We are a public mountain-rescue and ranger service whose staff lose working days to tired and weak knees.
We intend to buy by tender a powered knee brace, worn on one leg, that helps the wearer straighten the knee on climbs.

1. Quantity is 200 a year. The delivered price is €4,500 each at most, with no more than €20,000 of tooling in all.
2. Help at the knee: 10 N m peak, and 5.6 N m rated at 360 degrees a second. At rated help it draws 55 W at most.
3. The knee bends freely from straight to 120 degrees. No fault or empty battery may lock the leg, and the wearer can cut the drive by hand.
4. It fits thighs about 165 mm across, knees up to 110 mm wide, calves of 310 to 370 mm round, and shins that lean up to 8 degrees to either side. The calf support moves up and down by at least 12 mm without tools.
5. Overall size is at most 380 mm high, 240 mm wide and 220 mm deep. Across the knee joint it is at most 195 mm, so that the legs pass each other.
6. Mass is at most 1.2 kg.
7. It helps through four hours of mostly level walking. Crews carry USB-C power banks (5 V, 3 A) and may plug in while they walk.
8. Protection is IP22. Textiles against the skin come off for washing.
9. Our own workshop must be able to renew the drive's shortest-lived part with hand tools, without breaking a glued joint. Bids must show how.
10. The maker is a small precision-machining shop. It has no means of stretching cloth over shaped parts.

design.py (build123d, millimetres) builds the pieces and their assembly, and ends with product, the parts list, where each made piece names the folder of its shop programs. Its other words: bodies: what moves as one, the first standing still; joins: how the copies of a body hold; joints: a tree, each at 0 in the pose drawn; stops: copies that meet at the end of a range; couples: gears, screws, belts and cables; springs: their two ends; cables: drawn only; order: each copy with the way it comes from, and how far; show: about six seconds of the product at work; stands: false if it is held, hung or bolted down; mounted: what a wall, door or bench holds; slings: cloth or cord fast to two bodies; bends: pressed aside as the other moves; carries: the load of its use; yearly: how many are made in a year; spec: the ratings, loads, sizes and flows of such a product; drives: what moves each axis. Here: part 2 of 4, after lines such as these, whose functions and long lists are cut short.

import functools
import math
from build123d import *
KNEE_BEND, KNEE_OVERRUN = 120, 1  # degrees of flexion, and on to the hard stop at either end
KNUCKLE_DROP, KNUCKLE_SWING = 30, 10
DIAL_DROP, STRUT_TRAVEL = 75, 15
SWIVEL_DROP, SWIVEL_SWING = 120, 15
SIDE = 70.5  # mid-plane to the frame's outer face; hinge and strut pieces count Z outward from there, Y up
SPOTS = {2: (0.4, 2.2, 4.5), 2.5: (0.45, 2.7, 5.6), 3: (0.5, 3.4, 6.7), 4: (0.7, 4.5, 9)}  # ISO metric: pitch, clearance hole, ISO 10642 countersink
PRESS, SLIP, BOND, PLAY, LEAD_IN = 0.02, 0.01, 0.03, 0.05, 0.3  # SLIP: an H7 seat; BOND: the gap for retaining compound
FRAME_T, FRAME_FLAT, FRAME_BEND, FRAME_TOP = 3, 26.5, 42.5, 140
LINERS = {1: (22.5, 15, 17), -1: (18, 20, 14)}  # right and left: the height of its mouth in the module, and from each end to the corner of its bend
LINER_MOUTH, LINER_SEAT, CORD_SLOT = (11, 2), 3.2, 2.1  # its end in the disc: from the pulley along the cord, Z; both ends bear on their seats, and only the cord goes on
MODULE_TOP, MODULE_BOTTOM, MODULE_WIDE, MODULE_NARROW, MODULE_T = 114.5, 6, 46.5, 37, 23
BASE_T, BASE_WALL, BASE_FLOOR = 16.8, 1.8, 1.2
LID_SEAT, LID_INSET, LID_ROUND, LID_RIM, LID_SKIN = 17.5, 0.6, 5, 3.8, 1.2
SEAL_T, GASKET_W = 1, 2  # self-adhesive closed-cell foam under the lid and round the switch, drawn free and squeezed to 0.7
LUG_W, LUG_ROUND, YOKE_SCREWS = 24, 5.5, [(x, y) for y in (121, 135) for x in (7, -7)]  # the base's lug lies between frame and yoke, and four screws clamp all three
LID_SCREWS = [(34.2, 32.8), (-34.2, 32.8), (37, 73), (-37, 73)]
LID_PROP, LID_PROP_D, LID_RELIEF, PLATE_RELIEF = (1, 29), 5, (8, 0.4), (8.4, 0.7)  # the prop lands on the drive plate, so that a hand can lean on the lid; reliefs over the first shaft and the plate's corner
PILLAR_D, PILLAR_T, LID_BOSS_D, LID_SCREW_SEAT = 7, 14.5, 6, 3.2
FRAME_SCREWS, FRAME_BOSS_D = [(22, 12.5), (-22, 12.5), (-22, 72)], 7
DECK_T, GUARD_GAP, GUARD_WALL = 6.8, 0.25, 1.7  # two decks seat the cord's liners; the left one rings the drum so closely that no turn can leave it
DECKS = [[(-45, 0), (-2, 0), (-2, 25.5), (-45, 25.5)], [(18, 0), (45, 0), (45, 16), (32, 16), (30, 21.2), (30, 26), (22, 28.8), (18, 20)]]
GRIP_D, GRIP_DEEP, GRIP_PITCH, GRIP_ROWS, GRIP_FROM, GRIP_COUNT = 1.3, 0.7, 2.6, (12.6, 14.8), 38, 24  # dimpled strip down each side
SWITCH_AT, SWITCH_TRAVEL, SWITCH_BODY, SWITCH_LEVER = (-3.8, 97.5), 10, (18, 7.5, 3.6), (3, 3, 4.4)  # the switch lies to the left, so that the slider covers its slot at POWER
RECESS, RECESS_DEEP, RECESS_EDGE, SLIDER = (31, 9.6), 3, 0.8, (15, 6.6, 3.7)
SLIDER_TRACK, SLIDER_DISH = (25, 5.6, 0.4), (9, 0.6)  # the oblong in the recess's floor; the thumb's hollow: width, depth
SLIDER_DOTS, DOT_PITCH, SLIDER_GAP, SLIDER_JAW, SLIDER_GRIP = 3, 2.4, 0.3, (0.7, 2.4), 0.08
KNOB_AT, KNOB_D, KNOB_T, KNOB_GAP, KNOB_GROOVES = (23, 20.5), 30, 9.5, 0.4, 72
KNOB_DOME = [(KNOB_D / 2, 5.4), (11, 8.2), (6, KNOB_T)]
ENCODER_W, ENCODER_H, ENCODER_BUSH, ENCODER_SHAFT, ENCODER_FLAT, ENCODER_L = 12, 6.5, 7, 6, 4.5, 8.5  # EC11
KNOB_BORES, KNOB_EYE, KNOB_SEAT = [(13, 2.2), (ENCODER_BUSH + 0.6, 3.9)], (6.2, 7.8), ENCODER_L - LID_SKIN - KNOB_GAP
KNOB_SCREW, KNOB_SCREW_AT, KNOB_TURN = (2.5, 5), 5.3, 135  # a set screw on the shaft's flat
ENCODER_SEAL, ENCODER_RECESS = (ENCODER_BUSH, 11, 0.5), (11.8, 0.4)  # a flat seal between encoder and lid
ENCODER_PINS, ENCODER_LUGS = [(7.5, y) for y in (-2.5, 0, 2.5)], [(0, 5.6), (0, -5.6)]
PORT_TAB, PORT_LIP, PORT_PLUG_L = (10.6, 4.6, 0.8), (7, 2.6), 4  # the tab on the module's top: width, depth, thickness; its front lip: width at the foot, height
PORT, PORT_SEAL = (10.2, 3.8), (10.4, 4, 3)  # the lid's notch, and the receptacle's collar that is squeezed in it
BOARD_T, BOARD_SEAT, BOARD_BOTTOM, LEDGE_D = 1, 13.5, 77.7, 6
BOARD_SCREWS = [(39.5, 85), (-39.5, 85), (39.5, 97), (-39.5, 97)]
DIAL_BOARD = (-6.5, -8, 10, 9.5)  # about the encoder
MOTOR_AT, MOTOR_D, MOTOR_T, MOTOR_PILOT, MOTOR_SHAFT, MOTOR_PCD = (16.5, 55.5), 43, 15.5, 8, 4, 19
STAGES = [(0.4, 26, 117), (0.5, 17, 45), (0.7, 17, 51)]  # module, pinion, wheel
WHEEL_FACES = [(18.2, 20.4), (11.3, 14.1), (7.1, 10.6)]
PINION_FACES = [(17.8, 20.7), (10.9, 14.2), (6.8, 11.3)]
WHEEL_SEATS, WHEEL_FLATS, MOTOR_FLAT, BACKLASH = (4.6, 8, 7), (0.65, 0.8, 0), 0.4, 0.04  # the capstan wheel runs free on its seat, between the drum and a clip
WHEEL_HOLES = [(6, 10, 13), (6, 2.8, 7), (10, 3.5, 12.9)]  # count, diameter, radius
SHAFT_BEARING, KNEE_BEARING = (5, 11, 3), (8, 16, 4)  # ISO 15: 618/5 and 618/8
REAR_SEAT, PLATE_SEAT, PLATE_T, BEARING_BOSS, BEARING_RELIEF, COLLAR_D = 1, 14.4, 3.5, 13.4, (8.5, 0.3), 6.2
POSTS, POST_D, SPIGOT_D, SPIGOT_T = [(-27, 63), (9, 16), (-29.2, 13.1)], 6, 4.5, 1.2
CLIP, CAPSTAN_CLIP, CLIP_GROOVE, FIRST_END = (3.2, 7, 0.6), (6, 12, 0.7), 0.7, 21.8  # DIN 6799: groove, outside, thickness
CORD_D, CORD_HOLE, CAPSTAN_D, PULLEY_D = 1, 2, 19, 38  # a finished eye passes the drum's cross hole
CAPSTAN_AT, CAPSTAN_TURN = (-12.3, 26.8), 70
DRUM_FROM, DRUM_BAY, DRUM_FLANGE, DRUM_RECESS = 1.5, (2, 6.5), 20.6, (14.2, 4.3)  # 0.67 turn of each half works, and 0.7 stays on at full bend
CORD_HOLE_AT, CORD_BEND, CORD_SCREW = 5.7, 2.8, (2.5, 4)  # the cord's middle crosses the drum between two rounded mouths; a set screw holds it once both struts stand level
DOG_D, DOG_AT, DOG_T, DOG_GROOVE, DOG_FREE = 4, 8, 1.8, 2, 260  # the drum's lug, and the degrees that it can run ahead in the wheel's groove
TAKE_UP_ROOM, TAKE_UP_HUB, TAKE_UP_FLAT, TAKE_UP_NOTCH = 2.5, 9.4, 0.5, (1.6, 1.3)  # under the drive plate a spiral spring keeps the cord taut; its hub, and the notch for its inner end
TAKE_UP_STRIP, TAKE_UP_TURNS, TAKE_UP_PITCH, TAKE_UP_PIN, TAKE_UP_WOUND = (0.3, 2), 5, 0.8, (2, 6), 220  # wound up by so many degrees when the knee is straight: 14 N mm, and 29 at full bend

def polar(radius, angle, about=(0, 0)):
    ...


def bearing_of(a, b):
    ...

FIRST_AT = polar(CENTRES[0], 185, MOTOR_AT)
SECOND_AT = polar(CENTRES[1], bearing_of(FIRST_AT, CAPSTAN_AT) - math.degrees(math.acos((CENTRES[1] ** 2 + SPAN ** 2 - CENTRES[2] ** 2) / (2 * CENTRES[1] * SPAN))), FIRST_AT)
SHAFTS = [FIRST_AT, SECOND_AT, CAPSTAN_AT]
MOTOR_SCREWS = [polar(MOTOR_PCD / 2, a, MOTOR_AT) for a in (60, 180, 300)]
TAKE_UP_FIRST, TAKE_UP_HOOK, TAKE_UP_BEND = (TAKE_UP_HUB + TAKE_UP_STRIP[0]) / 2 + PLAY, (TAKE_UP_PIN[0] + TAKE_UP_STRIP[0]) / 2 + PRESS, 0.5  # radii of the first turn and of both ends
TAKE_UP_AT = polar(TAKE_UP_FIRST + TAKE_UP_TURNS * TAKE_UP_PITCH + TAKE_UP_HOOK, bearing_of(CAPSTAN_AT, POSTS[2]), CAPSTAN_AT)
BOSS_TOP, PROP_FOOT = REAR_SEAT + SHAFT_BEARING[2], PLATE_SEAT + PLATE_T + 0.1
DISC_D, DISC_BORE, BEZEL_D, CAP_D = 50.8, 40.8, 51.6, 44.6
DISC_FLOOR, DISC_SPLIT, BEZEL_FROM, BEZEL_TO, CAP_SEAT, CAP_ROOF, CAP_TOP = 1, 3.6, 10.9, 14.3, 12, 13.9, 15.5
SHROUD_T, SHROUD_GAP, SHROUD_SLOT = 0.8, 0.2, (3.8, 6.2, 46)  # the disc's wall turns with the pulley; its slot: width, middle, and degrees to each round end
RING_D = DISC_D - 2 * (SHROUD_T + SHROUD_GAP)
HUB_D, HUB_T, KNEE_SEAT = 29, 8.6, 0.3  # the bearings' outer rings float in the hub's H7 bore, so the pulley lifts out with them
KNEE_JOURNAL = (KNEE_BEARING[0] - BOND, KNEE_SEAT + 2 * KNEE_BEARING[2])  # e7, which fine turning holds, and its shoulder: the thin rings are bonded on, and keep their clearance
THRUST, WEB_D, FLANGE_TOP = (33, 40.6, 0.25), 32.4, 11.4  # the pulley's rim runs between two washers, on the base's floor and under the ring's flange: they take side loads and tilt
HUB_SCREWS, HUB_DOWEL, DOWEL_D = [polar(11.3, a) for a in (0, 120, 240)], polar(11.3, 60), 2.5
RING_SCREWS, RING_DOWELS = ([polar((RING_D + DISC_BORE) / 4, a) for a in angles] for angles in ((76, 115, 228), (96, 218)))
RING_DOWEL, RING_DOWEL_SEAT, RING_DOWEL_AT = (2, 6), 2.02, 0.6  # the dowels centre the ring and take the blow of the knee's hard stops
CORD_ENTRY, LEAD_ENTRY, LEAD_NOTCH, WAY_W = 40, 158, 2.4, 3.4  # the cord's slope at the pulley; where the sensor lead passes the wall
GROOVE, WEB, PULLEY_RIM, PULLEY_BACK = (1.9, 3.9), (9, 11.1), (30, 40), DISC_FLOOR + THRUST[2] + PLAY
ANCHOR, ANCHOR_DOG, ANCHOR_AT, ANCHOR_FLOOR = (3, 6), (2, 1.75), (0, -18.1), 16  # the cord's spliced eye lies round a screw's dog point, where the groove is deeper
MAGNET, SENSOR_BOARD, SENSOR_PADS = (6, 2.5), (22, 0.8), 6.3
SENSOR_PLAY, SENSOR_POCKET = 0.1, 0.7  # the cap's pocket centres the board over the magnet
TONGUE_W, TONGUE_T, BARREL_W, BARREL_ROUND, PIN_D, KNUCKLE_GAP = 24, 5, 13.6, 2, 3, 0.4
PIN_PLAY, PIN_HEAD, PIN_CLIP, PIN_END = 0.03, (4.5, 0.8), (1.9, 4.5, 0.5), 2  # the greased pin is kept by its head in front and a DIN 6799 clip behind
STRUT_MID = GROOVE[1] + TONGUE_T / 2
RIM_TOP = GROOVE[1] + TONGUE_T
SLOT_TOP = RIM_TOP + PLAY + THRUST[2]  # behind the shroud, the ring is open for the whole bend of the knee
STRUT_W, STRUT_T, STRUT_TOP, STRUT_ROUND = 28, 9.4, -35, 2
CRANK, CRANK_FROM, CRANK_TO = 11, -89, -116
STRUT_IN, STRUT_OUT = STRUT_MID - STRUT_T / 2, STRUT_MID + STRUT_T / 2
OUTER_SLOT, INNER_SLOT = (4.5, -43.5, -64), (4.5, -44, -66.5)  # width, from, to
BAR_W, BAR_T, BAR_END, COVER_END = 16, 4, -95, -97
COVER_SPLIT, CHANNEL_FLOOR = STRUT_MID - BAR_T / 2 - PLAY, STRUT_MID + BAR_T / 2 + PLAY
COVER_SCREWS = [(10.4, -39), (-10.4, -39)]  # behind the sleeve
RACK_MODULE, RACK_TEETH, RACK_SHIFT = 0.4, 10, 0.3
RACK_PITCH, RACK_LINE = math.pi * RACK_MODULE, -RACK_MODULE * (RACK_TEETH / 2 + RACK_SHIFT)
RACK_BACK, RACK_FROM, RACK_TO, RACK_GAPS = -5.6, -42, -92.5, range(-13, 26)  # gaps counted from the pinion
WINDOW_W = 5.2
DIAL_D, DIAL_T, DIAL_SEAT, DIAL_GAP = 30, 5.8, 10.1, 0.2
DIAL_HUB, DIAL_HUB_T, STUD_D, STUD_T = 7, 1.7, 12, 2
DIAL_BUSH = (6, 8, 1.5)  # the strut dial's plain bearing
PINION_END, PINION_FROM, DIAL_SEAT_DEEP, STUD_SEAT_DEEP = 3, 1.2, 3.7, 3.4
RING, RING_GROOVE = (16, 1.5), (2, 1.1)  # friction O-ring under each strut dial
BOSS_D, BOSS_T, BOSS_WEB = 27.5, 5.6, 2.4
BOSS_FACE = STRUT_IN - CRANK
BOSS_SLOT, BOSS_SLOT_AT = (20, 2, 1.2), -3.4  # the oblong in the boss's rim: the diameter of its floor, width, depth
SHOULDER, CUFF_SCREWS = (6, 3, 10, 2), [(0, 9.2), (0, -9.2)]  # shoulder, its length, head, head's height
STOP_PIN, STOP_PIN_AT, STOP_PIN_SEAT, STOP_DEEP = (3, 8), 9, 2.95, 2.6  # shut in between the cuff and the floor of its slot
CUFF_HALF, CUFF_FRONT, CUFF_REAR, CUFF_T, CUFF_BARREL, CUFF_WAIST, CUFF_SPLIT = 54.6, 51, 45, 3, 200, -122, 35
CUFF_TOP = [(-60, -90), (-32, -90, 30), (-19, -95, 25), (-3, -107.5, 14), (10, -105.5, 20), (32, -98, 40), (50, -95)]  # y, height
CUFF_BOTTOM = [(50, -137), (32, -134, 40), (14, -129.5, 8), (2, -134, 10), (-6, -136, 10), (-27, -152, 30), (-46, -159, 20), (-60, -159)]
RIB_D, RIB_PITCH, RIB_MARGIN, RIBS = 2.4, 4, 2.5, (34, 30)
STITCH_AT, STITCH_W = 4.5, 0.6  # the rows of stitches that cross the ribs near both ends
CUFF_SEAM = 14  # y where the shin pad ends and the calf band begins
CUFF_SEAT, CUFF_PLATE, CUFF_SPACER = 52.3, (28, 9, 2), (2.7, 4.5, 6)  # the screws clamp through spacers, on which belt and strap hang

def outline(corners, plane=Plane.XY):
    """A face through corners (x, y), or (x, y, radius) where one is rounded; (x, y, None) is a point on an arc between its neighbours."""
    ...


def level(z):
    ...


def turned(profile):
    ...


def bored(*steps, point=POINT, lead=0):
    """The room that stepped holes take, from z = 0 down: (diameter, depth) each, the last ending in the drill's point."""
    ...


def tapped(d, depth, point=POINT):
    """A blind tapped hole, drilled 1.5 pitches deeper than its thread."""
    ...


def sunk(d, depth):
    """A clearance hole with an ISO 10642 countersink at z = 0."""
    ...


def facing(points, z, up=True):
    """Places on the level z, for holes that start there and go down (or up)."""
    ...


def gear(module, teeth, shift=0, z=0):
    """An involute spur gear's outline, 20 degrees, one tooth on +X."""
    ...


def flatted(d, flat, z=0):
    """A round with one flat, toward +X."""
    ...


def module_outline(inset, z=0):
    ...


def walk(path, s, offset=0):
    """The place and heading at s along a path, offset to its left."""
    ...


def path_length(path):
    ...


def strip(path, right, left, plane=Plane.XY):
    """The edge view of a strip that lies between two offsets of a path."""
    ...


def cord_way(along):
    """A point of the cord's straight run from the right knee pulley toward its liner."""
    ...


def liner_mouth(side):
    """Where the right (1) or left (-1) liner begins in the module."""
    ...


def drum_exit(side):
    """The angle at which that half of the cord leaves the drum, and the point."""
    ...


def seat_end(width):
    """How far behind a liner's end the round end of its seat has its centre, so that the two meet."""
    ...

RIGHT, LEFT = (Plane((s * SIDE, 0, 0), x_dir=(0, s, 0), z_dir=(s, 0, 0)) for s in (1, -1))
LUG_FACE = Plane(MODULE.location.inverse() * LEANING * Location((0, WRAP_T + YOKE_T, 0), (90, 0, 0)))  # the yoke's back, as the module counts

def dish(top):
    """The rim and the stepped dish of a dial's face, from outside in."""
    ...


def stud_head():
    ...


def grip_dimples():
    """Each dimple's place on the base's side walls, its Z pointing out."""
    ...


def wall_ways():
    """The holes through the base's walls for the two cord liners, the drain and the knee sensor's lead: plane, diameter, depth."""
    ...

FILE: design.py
def liner_seats(z=0):
    """Each liner's seat in its deck, from the side wall in, and the narrower slot that goes on toward the drum."""
    with BuildSketch(level(z)) as seats:
        for side in LINERS:
            drum = drum_exit(side)[1]
            way = bearing_of(drum, liner_mouth(side))
            seat = polar(seat_end(LINER_SEAT), way, liner_mouth(side))
            for end, width in ((polar(7, way, seat), LINER_SEAT), (drum, CORD_SLOT)):
                SlotCenterPoint((Vector(seat) + Vector(end)) / 2, seat, width)
    return seats.sketch


def lug_outline():
    half, foot = LUG_W / 2, MODULE_TOP - BASE_WALL / 2
    side = [(half + LUG_ROUND + 1, foot), (half + LUG_ROUND + 1, MODULE_TOP), (half, MODULE_TOP, LUG_ROUND), (half, FRAME_TOP, 4)]
    return outline(side + [(-x, *rest) for x, *rest in side[::-1]])


def decks():
    well = DRUM_FLANGE / 2 + GUARD_GAP
    with BuildSketch() as deck:
        for corners in DECKS:
            add(outline(corners))
        with Locations(CAPSTAN_AT):
            Circle(well + GUARD_WALL)
            Circle(well, mode=Mode.SUBTRACT)
        add(liner_seats(), mode=Mode.SUBTRACT)
        add(module_outline(BASE_WALL - 1), mode=Mode.INTERSECT)
    return deck.sketch


def wall_middle(y):
    return MODULE_NARROW + (MODULE_WIDE - MODULE_NARROW) * (y - MODULE_BOTTOM) / (MODULE_TOP - MODULE_BOTTOM) - BASE_WALL / 2


def islands(points, d, wall, z=0):
    """Round bosses in the module, each tied to the nearest wall if a cutter can't pass behind it."""
    walls = module_outline(wall).outer_wire()
    with BuildSketch(level(z)) as bosses:
        for p in points:
            gap, near, _ = walls.distance_to_with_closest_points(Vector(p))
            if gap - d / 2 < 3.2:
                SlotCenterPoint(Vector(p) + (near - Vector(p)) * 0.5, p, d)
            else:
                with Locations(p):
                    Circle(d / 2)
        add(module_outline(wall - 1), mode=Mode.INTERSECT)
    return bosses.sketch


def make_module_base():
    with BuildPart() as base:
        extrude(lug_outline(), BASE_T)
        split(bisect_by=LUG_FACE, keep=Keep.BOTTOM)
        with Locations(*YOKE_SCREWS):
            Hole(SPOTS[3][1] / 2)
        extrude(module_outline(0), BASE_T)
        extrude(module_outline(BASE_WALL, BASE_FLOOR), BASE_T, mode=Mode.SUBTRACT)
        extrude(decks(), DECK_T, dir=(0, 0, 1))
        for points, d, height in ((LID_SCREWS, PILLAR_D, PILLAR_T), (POSTS[:2], POST_D, PLATE_SEAT), (BOARD_SCREWS, LEDGE_D, BOARD_SEAT), (FRAME_SCREWS, FRAME_BOSS_D, DECK_T), ([CAPSTAN_AT], BEARING_BOSS, BOSS_TOP)):
            extrude(islands(points, d, BASE_WALL), height, dir=(0, 0, 1))
        with BuildSketch():  # the third post fills the corner
            with Locations(Vector(POSTS[2]) + (POST_D / 2, POST_D / 2)):
                RectangleRounded(20, 20, POST_D / 2, align=Align.MAX)
            add(module_outline(BASE_WALL - 1), mode=Mode.INTERSECT)
        extrude(amount=PLATE_SEAT)
        with BuildSketch():
            SlotCenterPoint((Vector(FIRST_AT) + Vector(SECOND_AT)) / 2, FIRST_AT, BEARING_BOSS)
        extrude(amount=BOSS_TOP)
        with Locations(*facing(POSTS, PLATE_SEAT)):
            Cylinder((SPIGOT_D - PLAY) / 2, SPIGOT_T, align=(Align.CENTER, Align.CENTER, Align.MIN))
        with Locations(*facing(POSTS, PLATE_SEAT + SPIGOT_T)):
            add(tapped(2.5, 6.6), mode=Mode.SUBTRACT)
        with Locations(*facing(BOARD_SCREWS, BOARD_SEAT)):
            add(tapped(2, 5), mode=Mode.SUBTRACT)
        with Locations(*facing(SHAFTS, BOSS_TOP)):  # blind, so that no sweat gets in from the thigh
            add(bored((SHAFT_BEARING[1] + SLIP, SHAFT_BEARING[2]), (BEARING_RELIEF[0], SHAFT_BEARING[2] + BEARING_RELIEF[1]), point=180, lead=LEAD_IN), mode=Mode.SUBTRACT)
        with Locations(*facing(FRAME_SCREWS, DECK_T)):
            Hole(3 / 2, DECK_T)
        with Locations(*facing(LID_SCREWS, 0, up=False)):
            add(bored((5, LID_SCREW_SEAT), (SPOTS[2.5][1], PILLAR_T)), mode=Mode.SUBTRACT)
        with Locations(*facing(MOTOR_SCREWS, BASE_FLOOR)):
            Hole(SPOTS[3][1] / 2, BASE_FLOOR)
        with Locations(*facing([MOTOR_AT], BASE_FLOOR)):
            Hole(MOTOR_PILOT / 2, BASE_FLOOR)
        for plane, d, depth in wall_ways():
            add(plane.location * bored((d, depth), point=180), mode=Mode.SUBTRACT)
        with Locations(*grip_dimples()):
            add(bored((GRIP_D, GRIP_DEEP), point=180), mode=Mode.SUBTRACT)
    return base.part


def switch_recess(wall=0):
    with BuildSketch() as recess:
        with Locations((0, SWITCH_AT[1])):
            RectangleRounded(RECESS[0] + 2 * wall, RECESS[1] + 2 * wall, 3.5 + wall)
    return recess.sketch


def lever_slot():
    with BuildSketch() as way:
        RectangleRounded(SWITCH_LEVER[0] + SWITCH_TRAVEL + 2, SWITCH_LEVER[1] + 1, 1.6)
    return way.sketch


def make_module_lid():
    roof = MODULE_T - LID_SKIN
    with BuildPart() as lid:
        extrude(module_outline(LID_INSET, LID_SEAT), MODULE_T - LID_SEAT)
        fillet(lid.edges().group_by(Axis.Z)[-1], LID_ROUND)
        extrude(module_outline(LID_RIM, LID_SEAT), roof - LID_SEAT, mode=Mode.SUBTRACT)
        extrude(islands(LID_SCREWS, PILLAR_D, LID_RIM, LID_SEAT), roof - LID_SEAT, dir=(0, 0, 1))
        with Locations(*facing(LID_SCREWS, PILLAR_T)):
            Cylinder(LID_BOSS_D / 2, LID_SEAT - PILLAR_T, align=(Align.CENTER, Align.CENTER, Align.MIN))
        extrude(level(roof) * switch_recess(LID_SKIN), -RECESS_DEEP)
        with Locations((*LID_PROP, PROP_FOOT)):
            Cylinder(LID_PROP_D / 2, roof - PROP_FOOT, align=(Align.CENTER, Align.CENTER, Align.MIN))
        for centre, z, (d, depth) in ((FIRST_AT, roof, LID_RELIEF), (KNOB_AT, roof, ENCODER_RECESS), (POSTS[2], LID_SEAT, PLATE_RELIEF)):
            with Locations((*centre, z)):
                Cylinder(d / 2, 2 * depth, mode=Mode.SUBTRACT)
        extrude(level(MODULE_T) * switch_recess(), -RECESS_DEEP, mode=Mode.SUBTRACT)
        chamfer(lid.faces().sort_by(Axis.Z)[-1].inner_wires()[0].edges(), RECESS_EDGE)
        with BuildSketch(level(MODULE_T - RECESS_DEEP)):
            with Locations((0, SWITCH_AT[1])):
                SlotOverall(*SLIDER_TRACK[:2])
        extrude(amount=-SLIDER_TRACK[2], mode=Mode.SUBTRACT)
        with BuildSketch(level(MODULE_T)):
            with Locations(SWITCH_AT):
                add(lever_slot())
            with Locations(KNOB_AT):
                Circle(ENCODER_BUSH / 2 + 0.1)
        extrude(amount=-5, mode=Mode.SUBTRACT)
        with Locations((0, MODULE_TOP - 2, LID_SEAT)):
            Box(PORT[0], 6, PORT[1], align=(Align.CENTER, Align.CENTER, Align.MIN), mode=Mode.SUBTRACT)
        with Locations(*facing(LID_SCREWS, PILLAR_T, up=False)):
            add(tapped(2.5, 5.2), mode=Mode.SUBTRACT)
    return lid.part

def make_lid_gasket():
    with BuildPart() as gasket:
        extrude(module_outline(0, BASE_T), SEAL_T)
        extrude(module_outline(GASKET_W, BASE_T), SEAL_T, mode=Mode.SUBTRACT)
    return gasket.part


def switch_gasket_outline():
    with BuildSketch() as gasket:
        RectangleRounded(*SWITCH_BODY[:2], 0.5)
        add(lever_slot(), mode=Mode.SUBTRACT)
    return gasket.sketch


def make_switch_gasket():
    with BuildPart() as gasket:
        extrude(switch_gasket_outline(), SEAL_T)
    return gasket.part


def make_slider():
    length, width, height = SLIDER
    with BuildPart() as slider:
        with BuildSketch():
            RectangleRounded(length, width, 2.6)
        extrude(amount=height)
        chamfer(slider.edges().group_by(Axis.Z)[-1], 0.9)
        with BuildSketch():  # a springy jaw grips the switch's lever, so that the slider pulls off before the lid
            with Locations((SWITCH_AT[0] - SWITCH_LEVER[0] / 2, 0)):
                Rectangle(SWITCH_LEVER[0] + 1.8, SWITCH_LEVER[1] + 0.4, align=(Align.MIN, Align.CENTER))
                with Locations((SWITCH_LEVER[0] - SLIDER_GRIP / 2, 0)):
                    Rectangle(*SLIDER_JAW, align=(Align.MIN, Align.CENTER), mode=Mode.SUBTRACT)
        extrude(amount=2.4, mode=Mode.SUBTRACT)
        extrude(outline([(-SLIDER_DISH[0] / 2, height), (0, height - SLIDER_DISH[1], None), (SLIDER_DISH[0] / 2, height), (0, height + 1)], Plane.XZ), width, both=True, mode=Mode.SUBTRACT)
        with Locations((0, 0, height)), GridLocations(DOT_PITCH, 1, SLIDER_DOTS, 1):
            Hole(0.4, SLIDER_DISH[1] + 0.25)
    return slider.part


def port_lip():
    (width, _, thickness), (foot, height) = PORT_TAB, PORT_LIP
    return outline([(-width / 2, thickness), (-width / 2, 0), (-foot / 2, thickness - height), (foot / 2, thickness - height), (width / 2, 0), (width / 2, thickness)])


def make_port_cover():
    """It lies on the charging socket's mouth, and its lip comes down in front, where a fingernail lifts it."""
    width, depth, thickness = PORT_TAB
    with BuildPart() as cover:
        Box(width, thickness, depth, align=(Align.CENTER, Align.MIN, Align.MAX))
        extrude(port_lip(), -thickness)
    return cover.part


def knob_groove():
    """The centre line of one groove of the knurl, in the XZ plane."""
    (r0, z0), (r1, z1), (r2, z2) = KNOB_DOME
    dome = Edge.make_three_point_arc((r2, 0, z2), (r1, 0, z1), (r0, 0, z0))
    points = [dome.arc_center + (dome.position_at(t) - dome.arc_center) * (1 + 0.3 / dome.radius) for t in (0.08, 0.5, 1)]
    return Edge.make_three_point_arc(*points)


def knob_profile():
    rim, crown, top = KNOB_DOME
    return [(0, 0), (KNOB_D / 2 - 0.4, 0), (KNOB_D / 2, 0.4), rim, (*crown, None), top, (0, KNOB_T)]


def make_knob():
    groove = knob_groove()
    with BuildPart() as knob:
        add(turned(knob_profile()))
        with Locations(*facing([(0, 0)], 0, up=False)):
            add(bored(*KNOB_BORES, point=180), mode=Mode.SUBTRACT)
        with Locations((0, 0, KNOB_T)):
            add(bored((KNOB_EYE[0], KNOB_T - KNOB_SEAT), point=180, lead=(KNOB_EYE[1] - KNOB_EYE[0]) / 2), mode=Mode.SUBTRACT)
        extrude(flatted(ENCODER_SHAFT + PLAY, ENCODER_SHAFT - ENCODER_FLAT), KNOB_T, mode=Mode.SUBTRACT)
        with Locations(Location((KNOB_D / 2, 0, KNOB_SCREW_AT), (0, 90, 0))):
            add(bored((3, KNOB_D / 4), (KNOB_SCREW[0], KNOB_D / 2 - 1), point=180), mode=Mode.SUBTRACT)
        with PolarLocations(0, KNOB_GROOVES):
            add(Solid.revolve(Face(Wire.make_circle(0.5, Plane(groove @ 0, z_dir=groove % 0))), math.degrees(groove.length / groove.radius) + 2, Axis(groove.arc_center, (0, 1, 0))), mode=Mode.SUBTRACT)
    return knob.part


def main_board_outline():
    with BuildSketch() as board:
        add(module_outline(BASE_WALL + 0.4))
        with Locations((0, BOARD_BOTTOM)):
            Rectangle(100, 40, align=(Align.CENTER, Align.MIN), mode=Mode.INTERSECT)
    return board.sketch


def make_main_board():
    with BuildPart() as board:
        extrude(main_board_outline(), BOARD_T, dir=(0, 0, 1))
        with Locations(*facing(BOARD_SCREWS, BOARD_T)):
            Hole(SPOTS[2][1] / 2)
    return board.part


def dial_board_outline():
    x0, y0, x1, y1 = DIAL_BOARD
    return outline([(x0, y0, 1), (x1, y0, 3), (x1, y1, 3), (x0, y1, 1)])


def make_dial_board():
    with BuildPart() as board:
        extrude(dial_board_outline(), BOARD_T)
        with Locations(*ENCODER_PINS):
            Hole(0.5)
        with Locations(*ENCODER_LUGS):
            Hole(1.2)
    return board.part


def make_sensor_board():
    with BuildPart() as board:
        Cylinder(SENSOR_BOARD[0] / 2, SENSOR_BOARD[1], align=(Align.CENTER, Align.CENTER, Align.MIN))
    return board.part


# ---- Gear train
def make_drive_plate():
    with BuildPart() as plate:
        with BuildSketch():
            for chain in ([POSTS[0], FIRST_AT, LID_PROP, POSTS[1], CAPSTAN_AT, POSTS[2]], [POSTS[0], SECOND_AT, CAPSTAN_AT]):
                for a, b in zip(chain, chain[1:]):
                    SlotCenterPoint((Vector(a) + Vector(b)) / 2, a, POST_D + 1.4)
            add(outline([POSTS[0], SECOND_AT, CAPSTAN_AT, POSTS[1], LID_PROP, FIRST_AT]))
            with Locations(*SHAFTS):
                Circle(SHAFT_BEARING[1] / 2 + 1.5)
            with Locations(MOTOR_AT):
                Circle(MOTOR_D / 2 + 0.5, mode=Mode.SUBTRACT)
        extrude(amount=PLATE_T)
        with Locations(*facing(SHAFTS, 0, up=False)):
            add(bored((SHAFT_BEARING[1] + SLIP, SHAFT_BEARING[2]), (BEARING_RELIEF[0], PLATE_T), lead=LEAD_IN), mode=Mode.SUBTRACT)
        with Locations(*facing(POSTS, 0, up=False)):
            add(bored((SPIGOT_D, SPIGOT_T + 0.3), point=180), mode=Mode.SUBTRACT)
        with Locations(*facing(POSTS, PLATE_T)):
            add(sunk(2.5, PLATE_T), mode=Mode.SUBTRACT)
        with Locations(*facing([TAKE_UP_AT], PLATE_T)):
            Hole((TAKE_UP_PIN[0] + PRESS) / 2)
    return plate.part


def dog_groove(z=0):
    """The wheel drives the drum by one end of this groove. The drum runs ahead of it freely, so a wheel that has been turned back leaves the knee free of the motor."""
    with BuildSketch(level(z)) as groove:
        SlotArc(Edge.make_three_point_arc(*(polar(DOG_AT, 90 + 0.7 + DOG_FREE * k / 2) for k in range(3))), DOG_D + 0.2)
    return groove.sketch


def wheel_part(module, teeth, face, seat, flat, holes=None):
    with BuildPart() as wheel:
        extrude(gear(module, teeth), face[1] - face[0])
        if flat:
            extrude(flatted(seat, flat), face[1] - face[0], mode=Mode.SUBTRACT)
        else:
            Hole(seat / 2)
            extrude(dog_groove(), DOG_GROOVE, dir=(0, 0, 1), mode=Mode.SUBTRACT)
        if holes:
            with PolarLocations(holes[2], holes[0]):
                Hole(holes[1] / 2)
    return wheel.part


def make_motor_pinion():
    return wheel_part(*STAGES[0][:2], PINION_FACES[0], MOTOR_SHAFT + BOND, MOTOR_FLAT)


def make_first_wheel():
    return wheel_part(*STAGES[0][::2], WHEEL_FACES[0], WHEEL_SEATS[0], WHEEL_FLATS[0], WHEEL_HOLES[0])


def make_second_wheel():
    return wheel_part(*STAGES[1][::2], WHEEL_FACES[1], WHEEL_SEATS[1], WHEEL_FLATS[1], WHEEL_HOLES[1])


def make_capstan_wheel():
    return wheel_part(*STAGES[2][::2], WHEEL_FACES[2], WHEEL_SEATS[2], WHEEL_FLATS[2], WHEEL_HOLES[2])


def stepped(start, steps):
    """The profile of a shaft from (diameter, up to) steps, with a lead-in at both ends."""
    corners, z = [], start
    for d, to in steps:
        corners += [(d / 2, z), (d / 2, to)]
        z = to
    (r0, z0), (r1, z1) = corners[0], corners[-1]
    return [(0, z0), (r0 - 0.3, z0), (r0, z0 + 0.3), *corners[1:-1], (r1, z1 - 0.3), (r1 - 0.3, z1), (0, z1)]


def tip_diameter(module, teeth, shift=0):
    return module * (teeth + 2 + 2 * shift)


JOURNAL_D = SHAFT_BEARING[0] + 0.006  # the middle of m5, ground; the bearings' C3 clearance allows for it
SHAFT_FROM, REAR_JOURNAL = REAR_SEAT + 0.2, (JOURNAL_D, BOSS_TOP)
DRUM_JOURNAL = (SHAFT_BEARING[0] - BOND, BOSS_TOP)  # e7, fine-turned in the drum's recess; its ring is bonded on
FRONT_COLLAR, FRONT_JOURNAL = (COLLAR_D, PLATE_SEAT - PLAY), (JOURNAL_D, PLATE_SEAT + SHAFT_BEARING[2])
SHAFT_STEPS = [
    [REAR_JOURNAL, (COLLAR_D, PINION_FACES[1][0]), (tip_diameter(*STAGES[1][:2]), PINION_FACES[1][1] - 0.1), FRONT_COLLAR, (FRONT_JOURNAL[0], WHEEL_FACES[0][0]), (WHEEL_SEATS[0] - 2 * SLIP, FIRST_END)],
    [REAR_JOURNAL, (COLLAR_D, PINION_FACES[2][0]), (tip_diameter(*STAGES[2][:2]), WHEEL_FACES[1][0]), (WHEEL_SEATS[1] - BOND, WHEEL_FACES[1][1]), FRONT_COLLAR, FRONT_JOURNAL],
    [DRUM_JOURNAL, (COLLAR_D, DRUM_RECESS[1]), (DRUM_FLANGE, WHEEL_FACES[2][0]), (WHEEL_SEATS[2] - BOND, PLATE_SEAT - TAKE_UP_ROOM), FRONT_COLLAR, FRONT_JOURNAL]]
FLATS = [(SHAFT_STEPS[0][5][0] / 2 - WHEEL_FLATS[0], WHEEL_FACES[0][0], FIRST_END), (SHAFT_STEPS[1][3][0] / 2 - WHEEL_FLATS[1], *WHEEL_FACES[1]),
         (COLLAR_D / 2 - TAKE_UP_FLAT, SHAFT_STEPS[2][3][1], FRONT_COLLAR[1])]  # from the axis, from, to: for the first two wheels and the take-up spring's hub


def shaft_part(k):
    """Shaft k of the train with its flat, and on the first two the next stage's pinion."""
    x, low, high = FLATS[k]
    with BuildPart() as shaft:
        add(turned(stepped(SHAFT_FROM, SHAFT_STEPS[k])))
        with Locations((x, 0, low)):
            Box(2, WHEEL_SEATS[k], high - low, align=(Align.MIN, Align.CENTER, Align.MIN), mode=Mode.SUBTRACT)
        if k < 2:
            with BuildSketch(level(PINION_FACES[k + 1][0])):
                Circle(10)
                add(gear(*STAGES[k + 1][:2]), mode=Mode.SUBTRACT)
            extrude(amount=PINION_FACES[k + 1][1] - PINION_FACES[k + 1][0], mode=Mode.SUBTRACT)
    return shaft.part


def make_first_shaft():
    with BuildPart() as shaft:
        add(shaft_part(0))
        add(make_ring(CLIP[0], 10, CLIP_GROOVE, WHEEL_FACES[0][1]), mode=Mode.SUBTRACT)
    return shaft.part


def make_second_shaft():
    return shaft_part(1)


def cord_bend():
    """The centre of the rounding over which the cord turns from the cross hole onto the drum."""
    off = CORD_HOLE / 2 + CORD_BEND
    return math.sqrt(((CAPSTAN_D - CORD_D) / 2 - CORD_BEND) ** 2 - off ** 2), -off


def cord_mouths(z=0):
    (x, y), far = cord_bend(), DRUM_FLANGE / 2 + 3
    leaves = bearing_of((0, 0), (x, y))
    edge = polar(CORD_BEND, leaves, (x, y))
    mouth = [(x - 1, y + CORD_BEND, 1.05), (x + 0.1, y + CORD_BEND), (*polar(CORD_BEND, (90 + leaves) / 2, (x, y)), None), edge, polar(8, leaves - 90, edge), (far, -far), (far, 1.5), (x - 1, 1.5, 1.05)]
    return [outline([(s * u, s * v, *rest) for u, v, *rest in mouth], level(z)) for s in (1, -1)]


def make_capstan():
    root, top = (CAPSTAN_D - CORD_D) / 2, WHEEL_FACES[2][0]
    with BuildPart() as capstan:
        add(shaft_part(2))
        add(make_ring(DRUM_RECESS[0], DRUM_FLANGE, DRUM_RECESS[1] - DRUM_FROM, DRUM_FROM))  # the drum reaches down round the rear bearing
        add(make_ring(2 * root, DRUM_FLANGE + 1, DRUM_BAY[1] - DRUM_BAY[0], DRUM_BAY[0]), mode=Mode.SUBTRACT)
        add(make_ring(CAPSTAN_CLIP[0], DRUM_FLANGE, CAPSTAN_GROOVE[1] - CAPSTAN_GROOVE[0], CAPSTAN_GROOVE[0]), mode=Mode.SUBTRACT)
        with Locations((0, DOG_AT, top)):
            Cylinder(DOG_D / 2, DOG_T, align=(Align.CENTER, Align.CENTER, Align.MIN))
        with Locations(Location((0, 0, CORD_HOLE_AT), (0, 90, 0))):  # the cord passes through, and its two halves wind down the drum side by side
            Cylinder(CORD_HOLE / 2, DRUM_FLANGE, mode=Mode.SUBTRACT)
        for mouth in cord_mouths(CORD_HOLE_AT - CORD_HOLE / 2):
            extrude(mouth, top - CORD_HOLE_AT + CORD_HOLE / 2, mode=Mode.SUBTRACT)
        with Locations((0, 0, FRONT_JOURNAL[1])):
            add(bored(*CORD_SCREW_HOLE, point=180), mode=Mode.SUBTRACT)
    return capstan.part


CAPSTAN_GROOVE = (WHEEL_FACES[2][1], WHEEL_FACES[2][1] + CAPSTAN_CLIP[2] + PLAY)  # the clip leaves the wheel 0.05 of end float
CORD_SCREW_TIP = CORD_HOLE_AT - CORD_HOLE / 2 + 0.8 * CORD_D
CORD_SCREW_HOLE = [(SPOTS[2.5][1], FRONT_JOURNAL[1] - WHEEL_FACES[2][1]), (CORD_SCREW[0], FRONT_JOURNAL[1] - CORD_HOLE_AT + CORD_HOLE / 2), (CORD_SCREW[0] - SPOTS[2.5][0], FRONT_JOURNAL[1] - CORD_HOLE_AT + CORD_HOLE / 2 + 0.75)]


def take_up_hub_outline():
    width, deep = TAKE_UP_NOTCH
    with BuildSketch() as hub:
        Circle(TAKE_UP_HUB / 2)
        add(flatted(COLLAR_D + 2 * PLAY, TAKE_UP_FLAT), mode=Mode.SUBTRACT)
        with Locations((TAKE_UP_HUB / 2, -(width + TAKE_UP_STRIP[0]) / 2)):
            RectangleRounded(2 * deep, width, 0.78, mode=Mode.SUBTRACT)
    return hub.sketch


def make_take_up_hub():
    with BuildPart() as hub:
        extrude(take_up_hub_outline(), TAKE_UP_STRIP[1])
    return hub.part


def take_up_path():
    """The spiral spring as it is fitted: its inner end in the hub's notch, half turns that widen, and a hook round the pin."""
    leg, angles = 0.6, [180] * 2 * TAKE_UP_TURNS + [(bearing_of(CAPSTAN_AT, TAKE_UP_AT) - CAPSTAN_TURN) % 360]
    turns = [(TAKE_UP_FIRST + TAKE_UP_PITCH * k / 2, angle) for k, angle in enumerate(angles)]
    return (TAKE_UP_FIRST - TAKE_UP_BEND - leg, -TAKE_UP_BEND, 0), (leg, 0), (TAKE_UP_BEND, 90), *turns, (TAKE_UP_HOOK, -180), (2 * leg, 0)


def make_take_up_spring():
    thickness, width = TAKE_UP_STRIP
    with BuildPart() as spring:
        extrude(strip(take_up_path(), -thickness / 2, thickness / 2), width)
    return spring.part


# ---- Knee discs
def lead_notch(z):
    with BuildSketch(level(z)) as notch:
        with Locations(polar(RING_D / 2 - 2, LEAD_ENTRY)):
            SlotOverall(11, WAY_W, rotation=LEAD_ENTRY)
    return notch.sketch


@functools.cache
def make_disc_base_right():
    bore, seat = (KNEE_BEARING[1] + SLIP) / 2, LINER_MOUTH[0] + seat_end(WAY_W)
    with BuildPart() as base:
        add(turned([(bore, 0), (DISC_D / 2, 0), (DISC_D / 2, DISC_SPLIT), (DISC_BORE / 2, DISC_SPLIT), (DISC_BORE / 2, DISC_FLOOR), (HUB_D / 2, DISC_FLOOR), (HUB_D / 2, HUB_T),
                    (bore + LEAD_IN, HUB_T), (bore, HUB_T - LEAD_IN)]))
        with BuildSketch(level(DISC_FLOOR)):  # ways for the cord and the sensor lead
            SlotCenterPoint(cord_way(seat - 3.5), cord_way(seat), CORD_SLOT)
            add(lead_notch(0))
        extrude(amount=DISC_SPLIT, mode=Mode.SUBTRACT)
        with BuildSketch():  # the liner's seat goes through the floor, so that no edge meets the cord
            SlotCenterPoint(cord_way(seat + 4), cord_way(seat), WAY_W)
        extrude(amount=DISC_SPLIT, mode=Mode.SUBTRACT)
        with Locations(*facing(RING_DOWELS, DISC_SPLIT)):
            Hole(RING_DOWEL_SEAT / 2)
        with Locations(*facing(HUB_SCREWS, 0, up=False)):
            add(tapped(3, 6), mode=Mode.SUBTRACT)
        with Locations(*facing([HUB_DOWEL], 0, up=False)):
            add(bored((DOWEL_D - PRESS, 3.5), (DOWEL_D - 0.2, 4.3)), mode=Mode.SUBTRACT)
        with Locations(*facing(RING_SCREWS, DISC_SPLIT)):
            Hole(SPOTS[2][1] / 2)
    return base.part


def make_disc_base_left():
    return mirror(make_disc_base_right(), Plane.YZ)


def tongue_sweep():
    """All that the tongue passes through between the two hard stops."""
    edge = lambda angle, side, r: polar(side * TONGUE_W / 2, angle + 90, polar(r, angle))
    a, b = -90 - KNEE_OVERRUN, -90 + KNEE_BEND + KNEE_OVERRUN
    return outline([(0, 0), edge(a, -1, 0), edge(a, -1, 30), (*polar(math.hypot(30, TONGUE_W / 2), (a + b) / 2), None), edge(b, 1, 30), edge(b, 1, 0)], level(DISC_SPLIT))


def lead_groove():
    """The sensor lead's way through the ring's flange and down its wall."""
    with BuildSketch() as groove:
        SlotCenterPoint(polar(THRUST[0] / 2, LEAD_ENTRY), polar(DISC_BORE / 2, LEAD_ENTRY), WAY_W)
    return groove.sketch


@functools.cache
def make_disc_ring_right():
    with BuildPart() as ring:
        add(turned(DISC_RING))
        extrude(tongue_sweep(), SLOT_TOP - DISC_SPLIT, mode=Mode.SUBTRACT)
        extrude(lead_groove(), CAP_SEAT, dir=(0, 0, 1), mode=Mode.SUBTRACT)
        extrude(lead_notch(DISC_SPLIT), LEAD_NOTCH, mode=Mode.SUBTRACT)
        with Locations(*facing(RING_SCREWS, DISC_SPLIT, up=False)):
            add(tapped(2, 5.2), mode=Mode.SUBTRACT)
        with Locations(*facing(RING_DOWELS, DISC_SPLIT, up=False)):
            add(bored((RING_DOWEL_SEAT, 3.5), (RING_DOWEL[0] - 0.2, 4.3)), mode=Mode.SUBTRACT)
    return ring.part


FLANGE_BORE = WEB_D + 1
DISC_RING = [(DISC_BORE / 2, DISC_SPLIT), (RING_D / 2, DISC_SPLIT), (RING_D / 2, BEZEL_FROM), (BEZEL_D / 2, BEZEL_FROM, 0.6), (BEZEL_D / 2, BEZEL_TO, 2.4), (CAP_D / 2 + 0.4, BEZEL_TO), (CAP_D / 2, BEZEL_TO - 0.4),
             (CAP_D / 2, CAP_SEAT), (DISC_BORE / 2, CAP_SEAT), (DISC_BORE / 2, FLANGE_TOP), (FLANGE_BORE / 2, FLANGE_TOP), (FLANGE_BORE / 2, SLOT_TOP), (DISC_BORE / 2, SLOT_TOP)]


def make_disc_ring_left():
    return mirror(make_disc_ring_right(), Plane.YZ)


SHROUD = [((DISC_D - 2 * SHROUD_T * inner) / 2, z) for inner, z in ((1, DISC_SPLIT + SHROUD_GAP), (0, DISC_SPLIT + SHROUD_GAP), (0, BEZEL_FROM - SHROUD_GAP), (1, BEZEL_FROM - SHROUD_GAP))]


def shroud_slot_ends():
    return [Plane((*polar(DISC_D / 2, angle), SHROUD_SLOT[1]), z_dir=polar(1, angle)) for angle in (-90 - SHROUD_SLOT[2], -90 + SHROUD_SLOT[2])]


def make_shroud():
    """The disc's outer wall. It is keyed and bonded on the pulley's tongue, and keeps fingers and cloth out of the ring's long opening."""
    width, middle, angle = SHROUD_SLOT
    with BuildPart() as shroud:
        add(turned(SHROUD))
        with Locations(*shroud_slot_ends()):
            Hole(width / 2, 3 * SHROUD_T)
        extrude(outline([(0, 0), polar(DISC_D, -90 - angle), polar(DISC_D, -90 + angle)]), middle + width / 2, mode=Mode.SUBTRACT)
        Box(TONGUE_W + 2 * PLAY, DISC_D, RIM_TOP, align=(Align.CENTER, Align.MAX, Align.MIN), mode=Mode.SUBTRACT)
    return shroud.part


def make_thrust_washer():
    return make_ring(*THRUST)


def cap_profile():
    rim, recess, pocket, roof = (CAP_D - BOND) / 2, CAP_D / 2 - 1, (SENSOR_BOARD[0] + SENSOR_PLAY) / 2, CAP_ROOF - SENSOR_POCKET
    return [(0, CAP_ROOF), (pocket, CAP_ROOF), (pocket, roof), (recess, roof), (recess, CAP_SEAT), (rim - LEAD_IN, CAP_SEAT), (rim, CAP_SEAT + LEAD_IN), (rim, BEZEL_TO), (rim - 0.5, BEZEL_TO + 0.5), (16.5, CAP_TOP - 0.28, None), (11, CAP_TOP), (0, CAP_TOP)]


def make_disc_cap():
    with BuildPart() as cap:
        add(turned(cap_profile()))
    return cap.part


def groove_floor(blend=8):
    """The floor of the pulley's groove: round, but for a flat behind the anchor, into which it blends."""
    root = (PULLEY_D - CORD_D) / 2
    turn = math.degrees(math.acos((ANCHOR_FLOOR - blend) / (root - blend)))
    centre = polar(root - blend, turn - 90)
    half = [(centre[0], -ANCHOR_FLOOR), (*polar(blend, turn / 2 - 90, centre), None), polar(root, turn - 90)]
    return outline([*half, (0, root, None), *[(-x, *rest) for x, *rest in half[::-1]]])


JOURNAL_END = KNEE_SEAT + 0.1


def make_pulley(anchor=True):
    journal, shoulder, inner, outer, root = KNEE_JOURNAL[0] / 2, KNEE_JOURNAL[1], PULLEY_RIM[0] / 2, PULLEY_RIM[1] / 2, (PULLEY_D - CORD_D) / 2
    half, tip = BARREL_W / 2 + PLAY, -KNUCKLE_DROP - TONGUE_T / 2
    fork = [(half, TONGUE_T / 2 + 1 - KNUCKLE_DROP, 1.05), (half, tip + 0.8), (half + 1.8, tip - 1)]
    with BuildPart() as pulley:
        add(turned([(0, JOURNAL_END), (journal - LEAD_IN, JOURNAL_END), (journal, JOURNAL_END + LEAD_IN), (journal, shoulder), (5.1, shoulder), (5.1, WEB[0]), (inner, WEB[0]), (inner, PULLEY_BACK), (outer, PULLEY_BACK),
                    (outer, GROOVE[0]), (root, GROOVE[0]), (root, GROOVE[1]), (outer, GROOVE[1]), (outer, RIM_TOP), (WEB_D / 2, RIM_TOP), (WEB_D / 2, WEB[1] - LEAD_IN), (WEB_D / 2 - LEAD_IN, WEB[1]), (0, WEB[1])]))
        with BuildSketch(level(GROOVE[1])):  # the tongue, forked for the knuckle
            Rectangle(TONGUE_W, KNUCKLE_DROP + TONGUE_T / 2, align=(Align.CENTER, Align.MAX))
            Circle(PULLEY_RIM[0] / 2 + 1, mode=Mode.SUBTRACT)
            add(outline(fork + [(-x, *rest) for x, *rest in fork[::-1]]), mode=Mode.SUBTRACT)
        extrude(amount=TONGUE_T)
        with Locations(Location((0, -KNUCKLE_DROP, STRUT_MID), (0, 90, 0))):
            Cylinder(PIN_D / 2, TONGUE_W, mode=Mode.SUBTRACT)
        with Locations(*facing([(0, 0)], WEB[1])):
            add(bored((MAGNET[0] + BOND, MAGNET[1]), point=180), mode=Mode.SUBTRACT)
        with Locations(*facing([(0, 0)], JOURNAL_END, up=False)):
            add(tapped(3, 6.1), mode=Mode.SUBTRACT)
        if anchor:
            with BuildSketch(level(GROOVE[0])):
                Circle(PULLEY_D / 2)
                add(groove_floor(), mode=Mode.SUBTRACT)
            extrude(amount=GROOVE[1] - GROOVE[0], mode=Mode.SUBTRACT)
            with Locations(*facing([ANCHOR_AT], RIM_TOP)):
                add(bored((ANCHOR[0], TONGUE_T), point=180), mode=Mode.SUBTRACT)
    return pulley.part


PIN_STEPS = [(PIN_HEAD[0], 0), (PIN_D - PIN_PLAY, TONGUE_W + PIN_END)]
PIN_GROOVE = (TONGUE_W + PLAY, TONGUE_W + PIN_CLIP[2] + 2 * PLAY)


def make_knuckle_pin():
    with BuildPart() as pin:
        add(turned(stepped(-PIN_HEAD[1], PIN_STEPS)))
        add(make_ring(PIN_CLIP[0], PIN_HEAD[0], PIN_GROOVE[1] - PIN_GROOVE[0], PIN_GROOVE[0]), mode=Mode.SUBTRACT)
    return pin.part


# ---- Struts
def bar_window():
    half = WINDOW_W / 2
    end = -DIAL_DROP - STRUT_TRAVEL - tip_diameter(RACK_MODULE, RACK_TEETH, RACK_SHIFT) / 2
    return outline([(RACK_BACK, RACK_FROM, 1.55), (RACK_BACK, end, 1.55), (half, end, half), (half, RACK_FROM, 1.55)], level(STRUT_MID - BAR_T / 2))


def make_bar():
    shoulder, nose = -KNUCKLE_DROP - TONGUE_T / 2 - KNUCKLE_GAP, TONGUE_T / 2 - KNUCKLE_DROP
    side = [(BAR_W / 2, BAR_END, 2), (BAR_W / 2, STRUT_TOP, 1.05), (TONGUE_W / 2, STRUT_TOP), (TONGUE_W / 2, shoulder), (BARREL_W / 2, shoulder, 1.05), (BARREL_W / 2, nose)]
    with BuildPart() as bar:
        extrude(outline(side + [(-x, *rest) for x, *rest in side[::-1]], level(STRUT_MID)), TONGUE_T / 2, both=True)
        fillet(bar.edges().filter_by(Axis.X).group_by(Axis.Y)[-1], BARREL_ROUND)
        with Locations(*[(0, STRUT_TOP, STRUT_MID + way * (BAR_T / 2 + 1)) for way in (1, -1)]):
            Box(TONGUE_W, 70, 2, align=(Align.CENTER, Align.MAX, Align.CENTER), mode=Mode.SUBTRACT)
        with Locations(Location((0, -KNUCKLE_DROP, STRUT_MID), (0, 90, 0))):
            Cylinder(PIN_D / 2, TONGUE_W, mode=Mode.SUBTRACT)
        extrude(bar_window(), BAR_T, mode=Mode.SUBTRACT)
    return bar.part


def rack_outline(gaps):
    tip, root, slope = RACK_LINE + RACK_MODULE, RACK_LINE - 1.25 * RACK_MODULE, math.tan(math.radians(20))
    half = lambda x: RACK_PITCH / 4 + BACKLASH / 2 + (x - RACK_LINE) * slope
    teeth = [(x, -DIAL_DROP + k * RACK_PITCH + way * half(x)) for k in gaps for x, way in ((tip, -1), (root, -1), (root, 1), (tip, 1))]
    return outline([(RACK_BACK + 0.03, RACK_FROM - 0.05, 1.55), (RACK_BACK + 0.03, RACK_TO + 0.03, 1.55), (tip, RACK_TO + 0.03), *teeth, (tip, RACK_FROM - 0.05)], level(STRUT_MID - BAR_T / 2))


def make_rack():
    with BuildPart() as rack:
        extrude(rack_outline(RACK_GAPS), BAR_T)
    return rack.part


def strut_outline():
    foot = -SWIVEL_DROP - STRUT_W / 2 - 0.5
    return outline([(-STRUT_W / 2, 0), (-STRUT_W / 2, foot, 12), (STRUT_W / 2, foot, 12), (STRUT_W / 2, 0)])


@functools.cache
def strut_body():
    """The whole cranked strut, before it is split into channel and cover."""
    run = CRANK_FROM - CRANK_TO
    radius, angle = (run ** 2 + CRANK ** 2) / (4 * CRANK), 2 * math.degrees(math.atan2(CRANK, run))
    path = ((STRUT_TOP + 5, STRUT_MID, 180), (STRUT_TOP + 5 - CRANK_FROM, 0), (radius, angle), (radius, -angle), (25, 0))
    with BuildPart() as body:
        extrude(strip(path, -STRUT_T / 2, STRUT_T / 2, Plane.YZ), STRUT_W, both=True)
        extrude(strut_outline(), 20, both=True, mode=Mode.INTERSECT)
        fillet([e for e in body.edges() if any(abs(f.normal_at().Z) > 0.5 for f in body.faces() if e in f.edges()) and any(abs(f.normal_at().Z) < 0.01 for f in body.faces() if e in f.edges())
                and e.center().Y < STRUT_TOP], STRUT_ROUND)
        split(bisect_by=Plane((0, STRUT_TOP, 0), z_dir=(0, -1, 0)))
    return body.part


def cover_room():
    return Solid.make_box(40, 70, 20, Plane((-20, COVER_END, COVER_SPLIT - 20)))


def slot(width, top, bottom, z):
    return outline([(-width / 2, top, width / 2), (-width / 2, bottom, width / 2), (width / 2, bottom, width / 2), (width / 2, top, width / 2)], level(z))


def stop_slot():
    """The way of the cuff boss's stop pin, in the strut's foot."""
    with BuildSketch(level(BOSS_FACE)) as way:
        SlotArc(Edge.make_three_point_arc(*(polar(STOP_PIN_AT, a * (SWIVEL_SWING - 0.5), (0, -SWIVEL_DROP)) for a in (-1, 0, 1))), STOP_PIN[0] + 0.2)
    return way.sketch

def make_strut():
    half = BAR_W / 2 + PLAY
    channel = [(half + 1.8, STRUT_TOP + 1), (half, STRUT_TOP - 0.8), (half, BAR_END - 0.5, 1.6)]
    with BuildPart() as strut:
        add(strut_body())
        add(cover_room(), mode=Mode.SUBTRACT)
        extrude(outline(channel + [(-x, *rest) for x, *rest in channel[::-1]], level(CHANNEL_FLOOR)), -5, mode=Mode.SUBTRACT)
        extrude(slot(*OUTER_SLOT, STRUT_OUT), -5, mode=Mode.SUBTRACT)
        with Locations((0, -DIAL_DROP, STRUT_OUT)):
            add(bored((DIAL_D - 0.6, STRUT_OUT - DIAL_SEAT), (DIAL_BUSH[1], 4)), mode=Mode.SUBTRACT)
        with Locations(*facing(COVER_SCREWS, COVER_SPLIT, up=False)):
            add(tapped(2, 4.3), mode=Mode.SUBTRACT)
        with Locations(*facing([(0, -SWIVEL_DROP)], STRUT_IN - CRANK, up=False)):
            add(tapped(4, 6.2), mode=Mode.SUBTRACT)
        extrude(stop_slot(), STOP_DEEP, dir=(0, 0, 1), mode=Mode.SUBTRACT)
    return strut.part


def make_strut_cover():
    with BuildPart() as cover:
        add(strut_body())
        add(cover_room().moved(Pos(0, 0.1)), mode=Mode.INTERSECT)
        extrude(slot(*INNER_SLOT, 0), 5, mode=Mode.SUBTRACT)
        with Locations((0, -DIAL_DROP, 0)):
            Hole(DIAL_HUB / 2)
        with Locations(*facing(COVER_SCREWS, STRUT_IN, up=False)):
            add(sunk(2, 4), mode=Mode.SUBTRACT)
    return cover.part


PINION_STEPS = [(PINION_END - PLAY, STRUT_MID - BAR_T / 2), (tip_diameter(RACK_MODULE, RACK_TEETH, RACK_SHIFT), DIAL_SEAT + DIAL_GAP - DIAL_HUB_T), (PINION_END + PRESS, 12)]


def make_strut_pinion():
    with BuildPart() as pinion:
        add(turned(stepped(PINION_FROM, PINION_STEPS)))
        with BuildSketch(level(PINION_STEPS[0][1])):
            Circle(5)
            add(gear(RACK_MODULE, RACK_TEETH, RACK_SHIFT), mode=Mode.SUBTRACT)
        extrude(amount=PINION_STEPS[1][1] - PINION_STEPS[0][1], mode=Mode.SUBTRACT)
    return pinion.part


def strut_dial_profile(groove=True):
    hub, middle, (width, deep) = (DIAL_BUSH[0] - PLAY) / 2, sum(RING) / 2, RING_GROOVE
    seat = [(middle - width / 2, 0), (middle - width / 2, deep), (middle + width / 2, deep), (middle + width / 2, 0)]
    return [(0, -DIAL_HUB_T), (hub - LEAD_IN, -DIAL_HUB_T), (hub, LEAD_IN - DIAL_HUB_T), (hub, 0), *seat * groove, (DIAL_D / 2 - 1.2, 0), *dish(DIAL_T)]


def make_strut_dial():
    with BuildPart() as dial:
        add(turned(strut_dial_profile()))
        with Locations(*facing([(0, 0)], -DIAL_HUB_T, up=False)):
            add(bored((PINION_END, DIAL_SEAT_DEEP), (PINION_END - 0.2, DIAL_SEAT_DEEP + 0.6), point=180), mode=Mode.SUBTRACT)
    return dial.part


STUD_HUB_T = STRUT_MID - BAR_T / 2 - STRUT_IN


def strut_stud_profile():
    hub = (DIAL_HUB - PLAY) / 2
    return [(0, STUD_HUB_T), (hub - LEAD_IN, STUD_HUB_T), (hub, STUD_HUB_T - LEAD_IN), (hub, 0), *stud_head()]


def make_strut_stud():
    with BuildPart() as stud:
        add(turned(strut_stud_profile()))
        with Locations((0, 0, STUD_HUB_T)):
            add(bored((PINION_END, STUD_SEAT_DEEP), (PINION_END - 0.2, STUD_SEAT_DEEP + 0.6), point=180), mode=Mode.SUBTRACT)
    return stud.part


def boss_profile():
    bore = SHOULDER[0] / 2 + PLAY
    return [(bore, 0), (BOSS_D / 2 - 0.6, 0), (BOSS_D / 2, -0.6), (BOSS_D / 2, -BOSS_T), (6.25, -BOSS_T), (6.25, -BOSS_WEB), (bore, -BOSS_WEB)]


def make_cuff_boss():
    floor, width, deep = BOSS_SLOT
    with BuildPart() as boss:
        add(turned(boss_profile()))
        with Locations((STOP_PIN_AT, 0)):
            Hole(STOP_PIN_SEAT / 2)
        with Locations(*CUFF_SCREWS):
            Hole(2.5 / 2)
        with Locations(*[(side * ((BOSS_D + floor) / 2 - deep), 0, BOSS_SLOT_AT) for side in (1, -1)]):
            Cylinder(floor / 2, width, mode=Mode.SUBTRACT)
    return boss.part


# ---- Calf cuff
def cuff_quarter(half, depth, flat=0):
    """The two arcs from the middle of the front or the rear to the side, where a flat lies before, between and after them."""
    s, c = math.sin(math.radians(CUFF_SPLIT)), math.cos(math.radians(CUFF_SPLIT))
    half, depth = half - flat * (0.5 + c), depth - flat * (0.5 + s)
    tight = (depth * s - half * (1 - c)) / (s + c - 1)
    return ((half - tight * (1 - s)) / s, CUFF_SPLIT), (tight, 90 - CUFF_SPLIT)


def cuff_path(way):
    """A quarter of the cuff's waist, from the middle of the front (-1) or the rear (1) to the side."""
    depth = CUFF_REAR if way > 0 else CUFF_FRONT
    return (0, way * depth, 90 + 90 * way), *cuff_quarter(CUFF_HALF, depth)


def barrel(z, offset=0):
    """A point of the cuff's crowned section, outward from its waist line."""
    return math.sqrt((CUFF_BARREL + offset) ** 2 - (z - CUFF_WAIST) ** 2) - CUFF_BARREL, z


def cuff_band(inner, outer):
    """The crowned ring between two offsets from the cuff's outer face, as four turned arcs of a quarter each way."""
    low, high, arcs = CUFF_WAIST - 45, CUFF_WAIST + 45, []
    corners = [barrel(low, outer), (*barrel(CUFF_WAIST, outer), None), barrel(high, outer), barrel(high, inner), (*barrel(CUFF_WAIST, inner), None), barrel(low, inner)]
    for path in map(cuff_path, (-1, 1)):
        for k in (1, 2):
            x, y, heading = walk(path, path_length(path[:k]))
            section = outline(corners, Plane((x, y, 0), x_dir=polar(1, heading - 90), z_dir=polar(1, heading + 180)))
            arcs.append(Solid.revolve(section, path[k][1], Axis((*polar(path[k][0], heading + 90, (x, y)), 0), (0, 0, 1))))
    return arcs


def cuff_layer(inner, outer, side_view):
    """The right half of a layer of the cuff, trimmed to an outline that is seen from the side."""
    quarters = cuff_band(inner, outer)
    with BuildPart() as layer:
        add(quarters[:2] + [q.mirror(Plane.YZ) for q in quarters[2:]])
        extrude(side_view, 60, both=True, mode=Mode.INTERSECT)
    return layer.part


def cuff_side_view(y0=-100, y1=100):
    return outline(CUFF_TOP + CUFF_BOTTOM, Plane.YZ) & outline([(y0, 0), (y0, -200), (y1, -200), (y1, 0)], Plane.YZ)


def cuff_ribs(way):
    """The ribs on the right half of the shin pad (-1) or the calf band (1), each parted by two rows of stitches."""
    side_view, path, ribs = cuff_side_view(), cuff_path(way), []
    for k in range(RIBS[way > 0] // 2):
        x, y, heading = walk(path, (k + 0.5) * RIB_PITCH)
        span = (side_view & Edge.make_line((0, y * 0.95, -200), (0, y * 0.95, 0))).bounding_box()
        ends = [RIB_MARGIN, RIB_MARGIN + STITCH_AT, RIB_MARGIN + STITCH_AT + STITCH_W]
        angles = [math.degrees(math.asin((z - CUFF_WAIST) / CUFF_BARREL)) for z in [span.min.Z + d for d in ends] + [span.max.Z - d for d in ends[::-1]]]
        pivot = Axis((*polar(CUFF_BARREL, heading + 90, (x, y)), CUFF_WAIST), polar(1, heading + 180))
        section = Face(Wire.make_circle(RIB_D / 2, Plane((*polar(0.2, heading + 90, (x, y)), CUFF_WAIST))))
        ribs += [Solid.revolve(section.rotate(pivot, low), high - low, pivot) for low, high in zip(angles[::2], angles[1::2])]
    return [r if r.center().X > 0 else r.mirror(Plane.YZ) for r in ribs]


def make_cuff(holes=True):
    """The shin pad. It is sewn on the belt, screwed with it to both bosses, and open behind."""
    with BuildPart() as cuff:
        add(cuff_layer(-CUFF_T, 0, cuff_side_view(y1=CUFF_SEAM)))
        add(cuff_ribs(-1))
        seat = RIGHT.shift_origin((SIDE, 0, -SWIVEL_DROP))
        with BuildSketch(seat.offset(BOSS_FACE - BOSS_T)):
            Circle(BOSS_D / 2 - 1.5)
        extrude(amount=CUFF_SEAT - SIDE - BOSS_FACE + BOSS_T)
        if holes:
            with BuildSketch(seat):
                with Locations(*CUFF_SCREWS):
                    Circle(CUFF_SPACER[1] / 2)
            extrude(amount=-30, mode=Mode.SUBTRACT)
        mirror(about=Plane.YZ)
    return cuff.part


def make_calf_band():
    """The ribbed pad on the belt's rear flap."""
    with BuildPart() as band:
        add(cuff_layer(-CUFF_T, 0, cuff_side_view(y0=CUFF_SEAM + STITCH_W)))
        add(cuff_ribs(1))
        mirror(about=Plane.YZ)
    return band.part
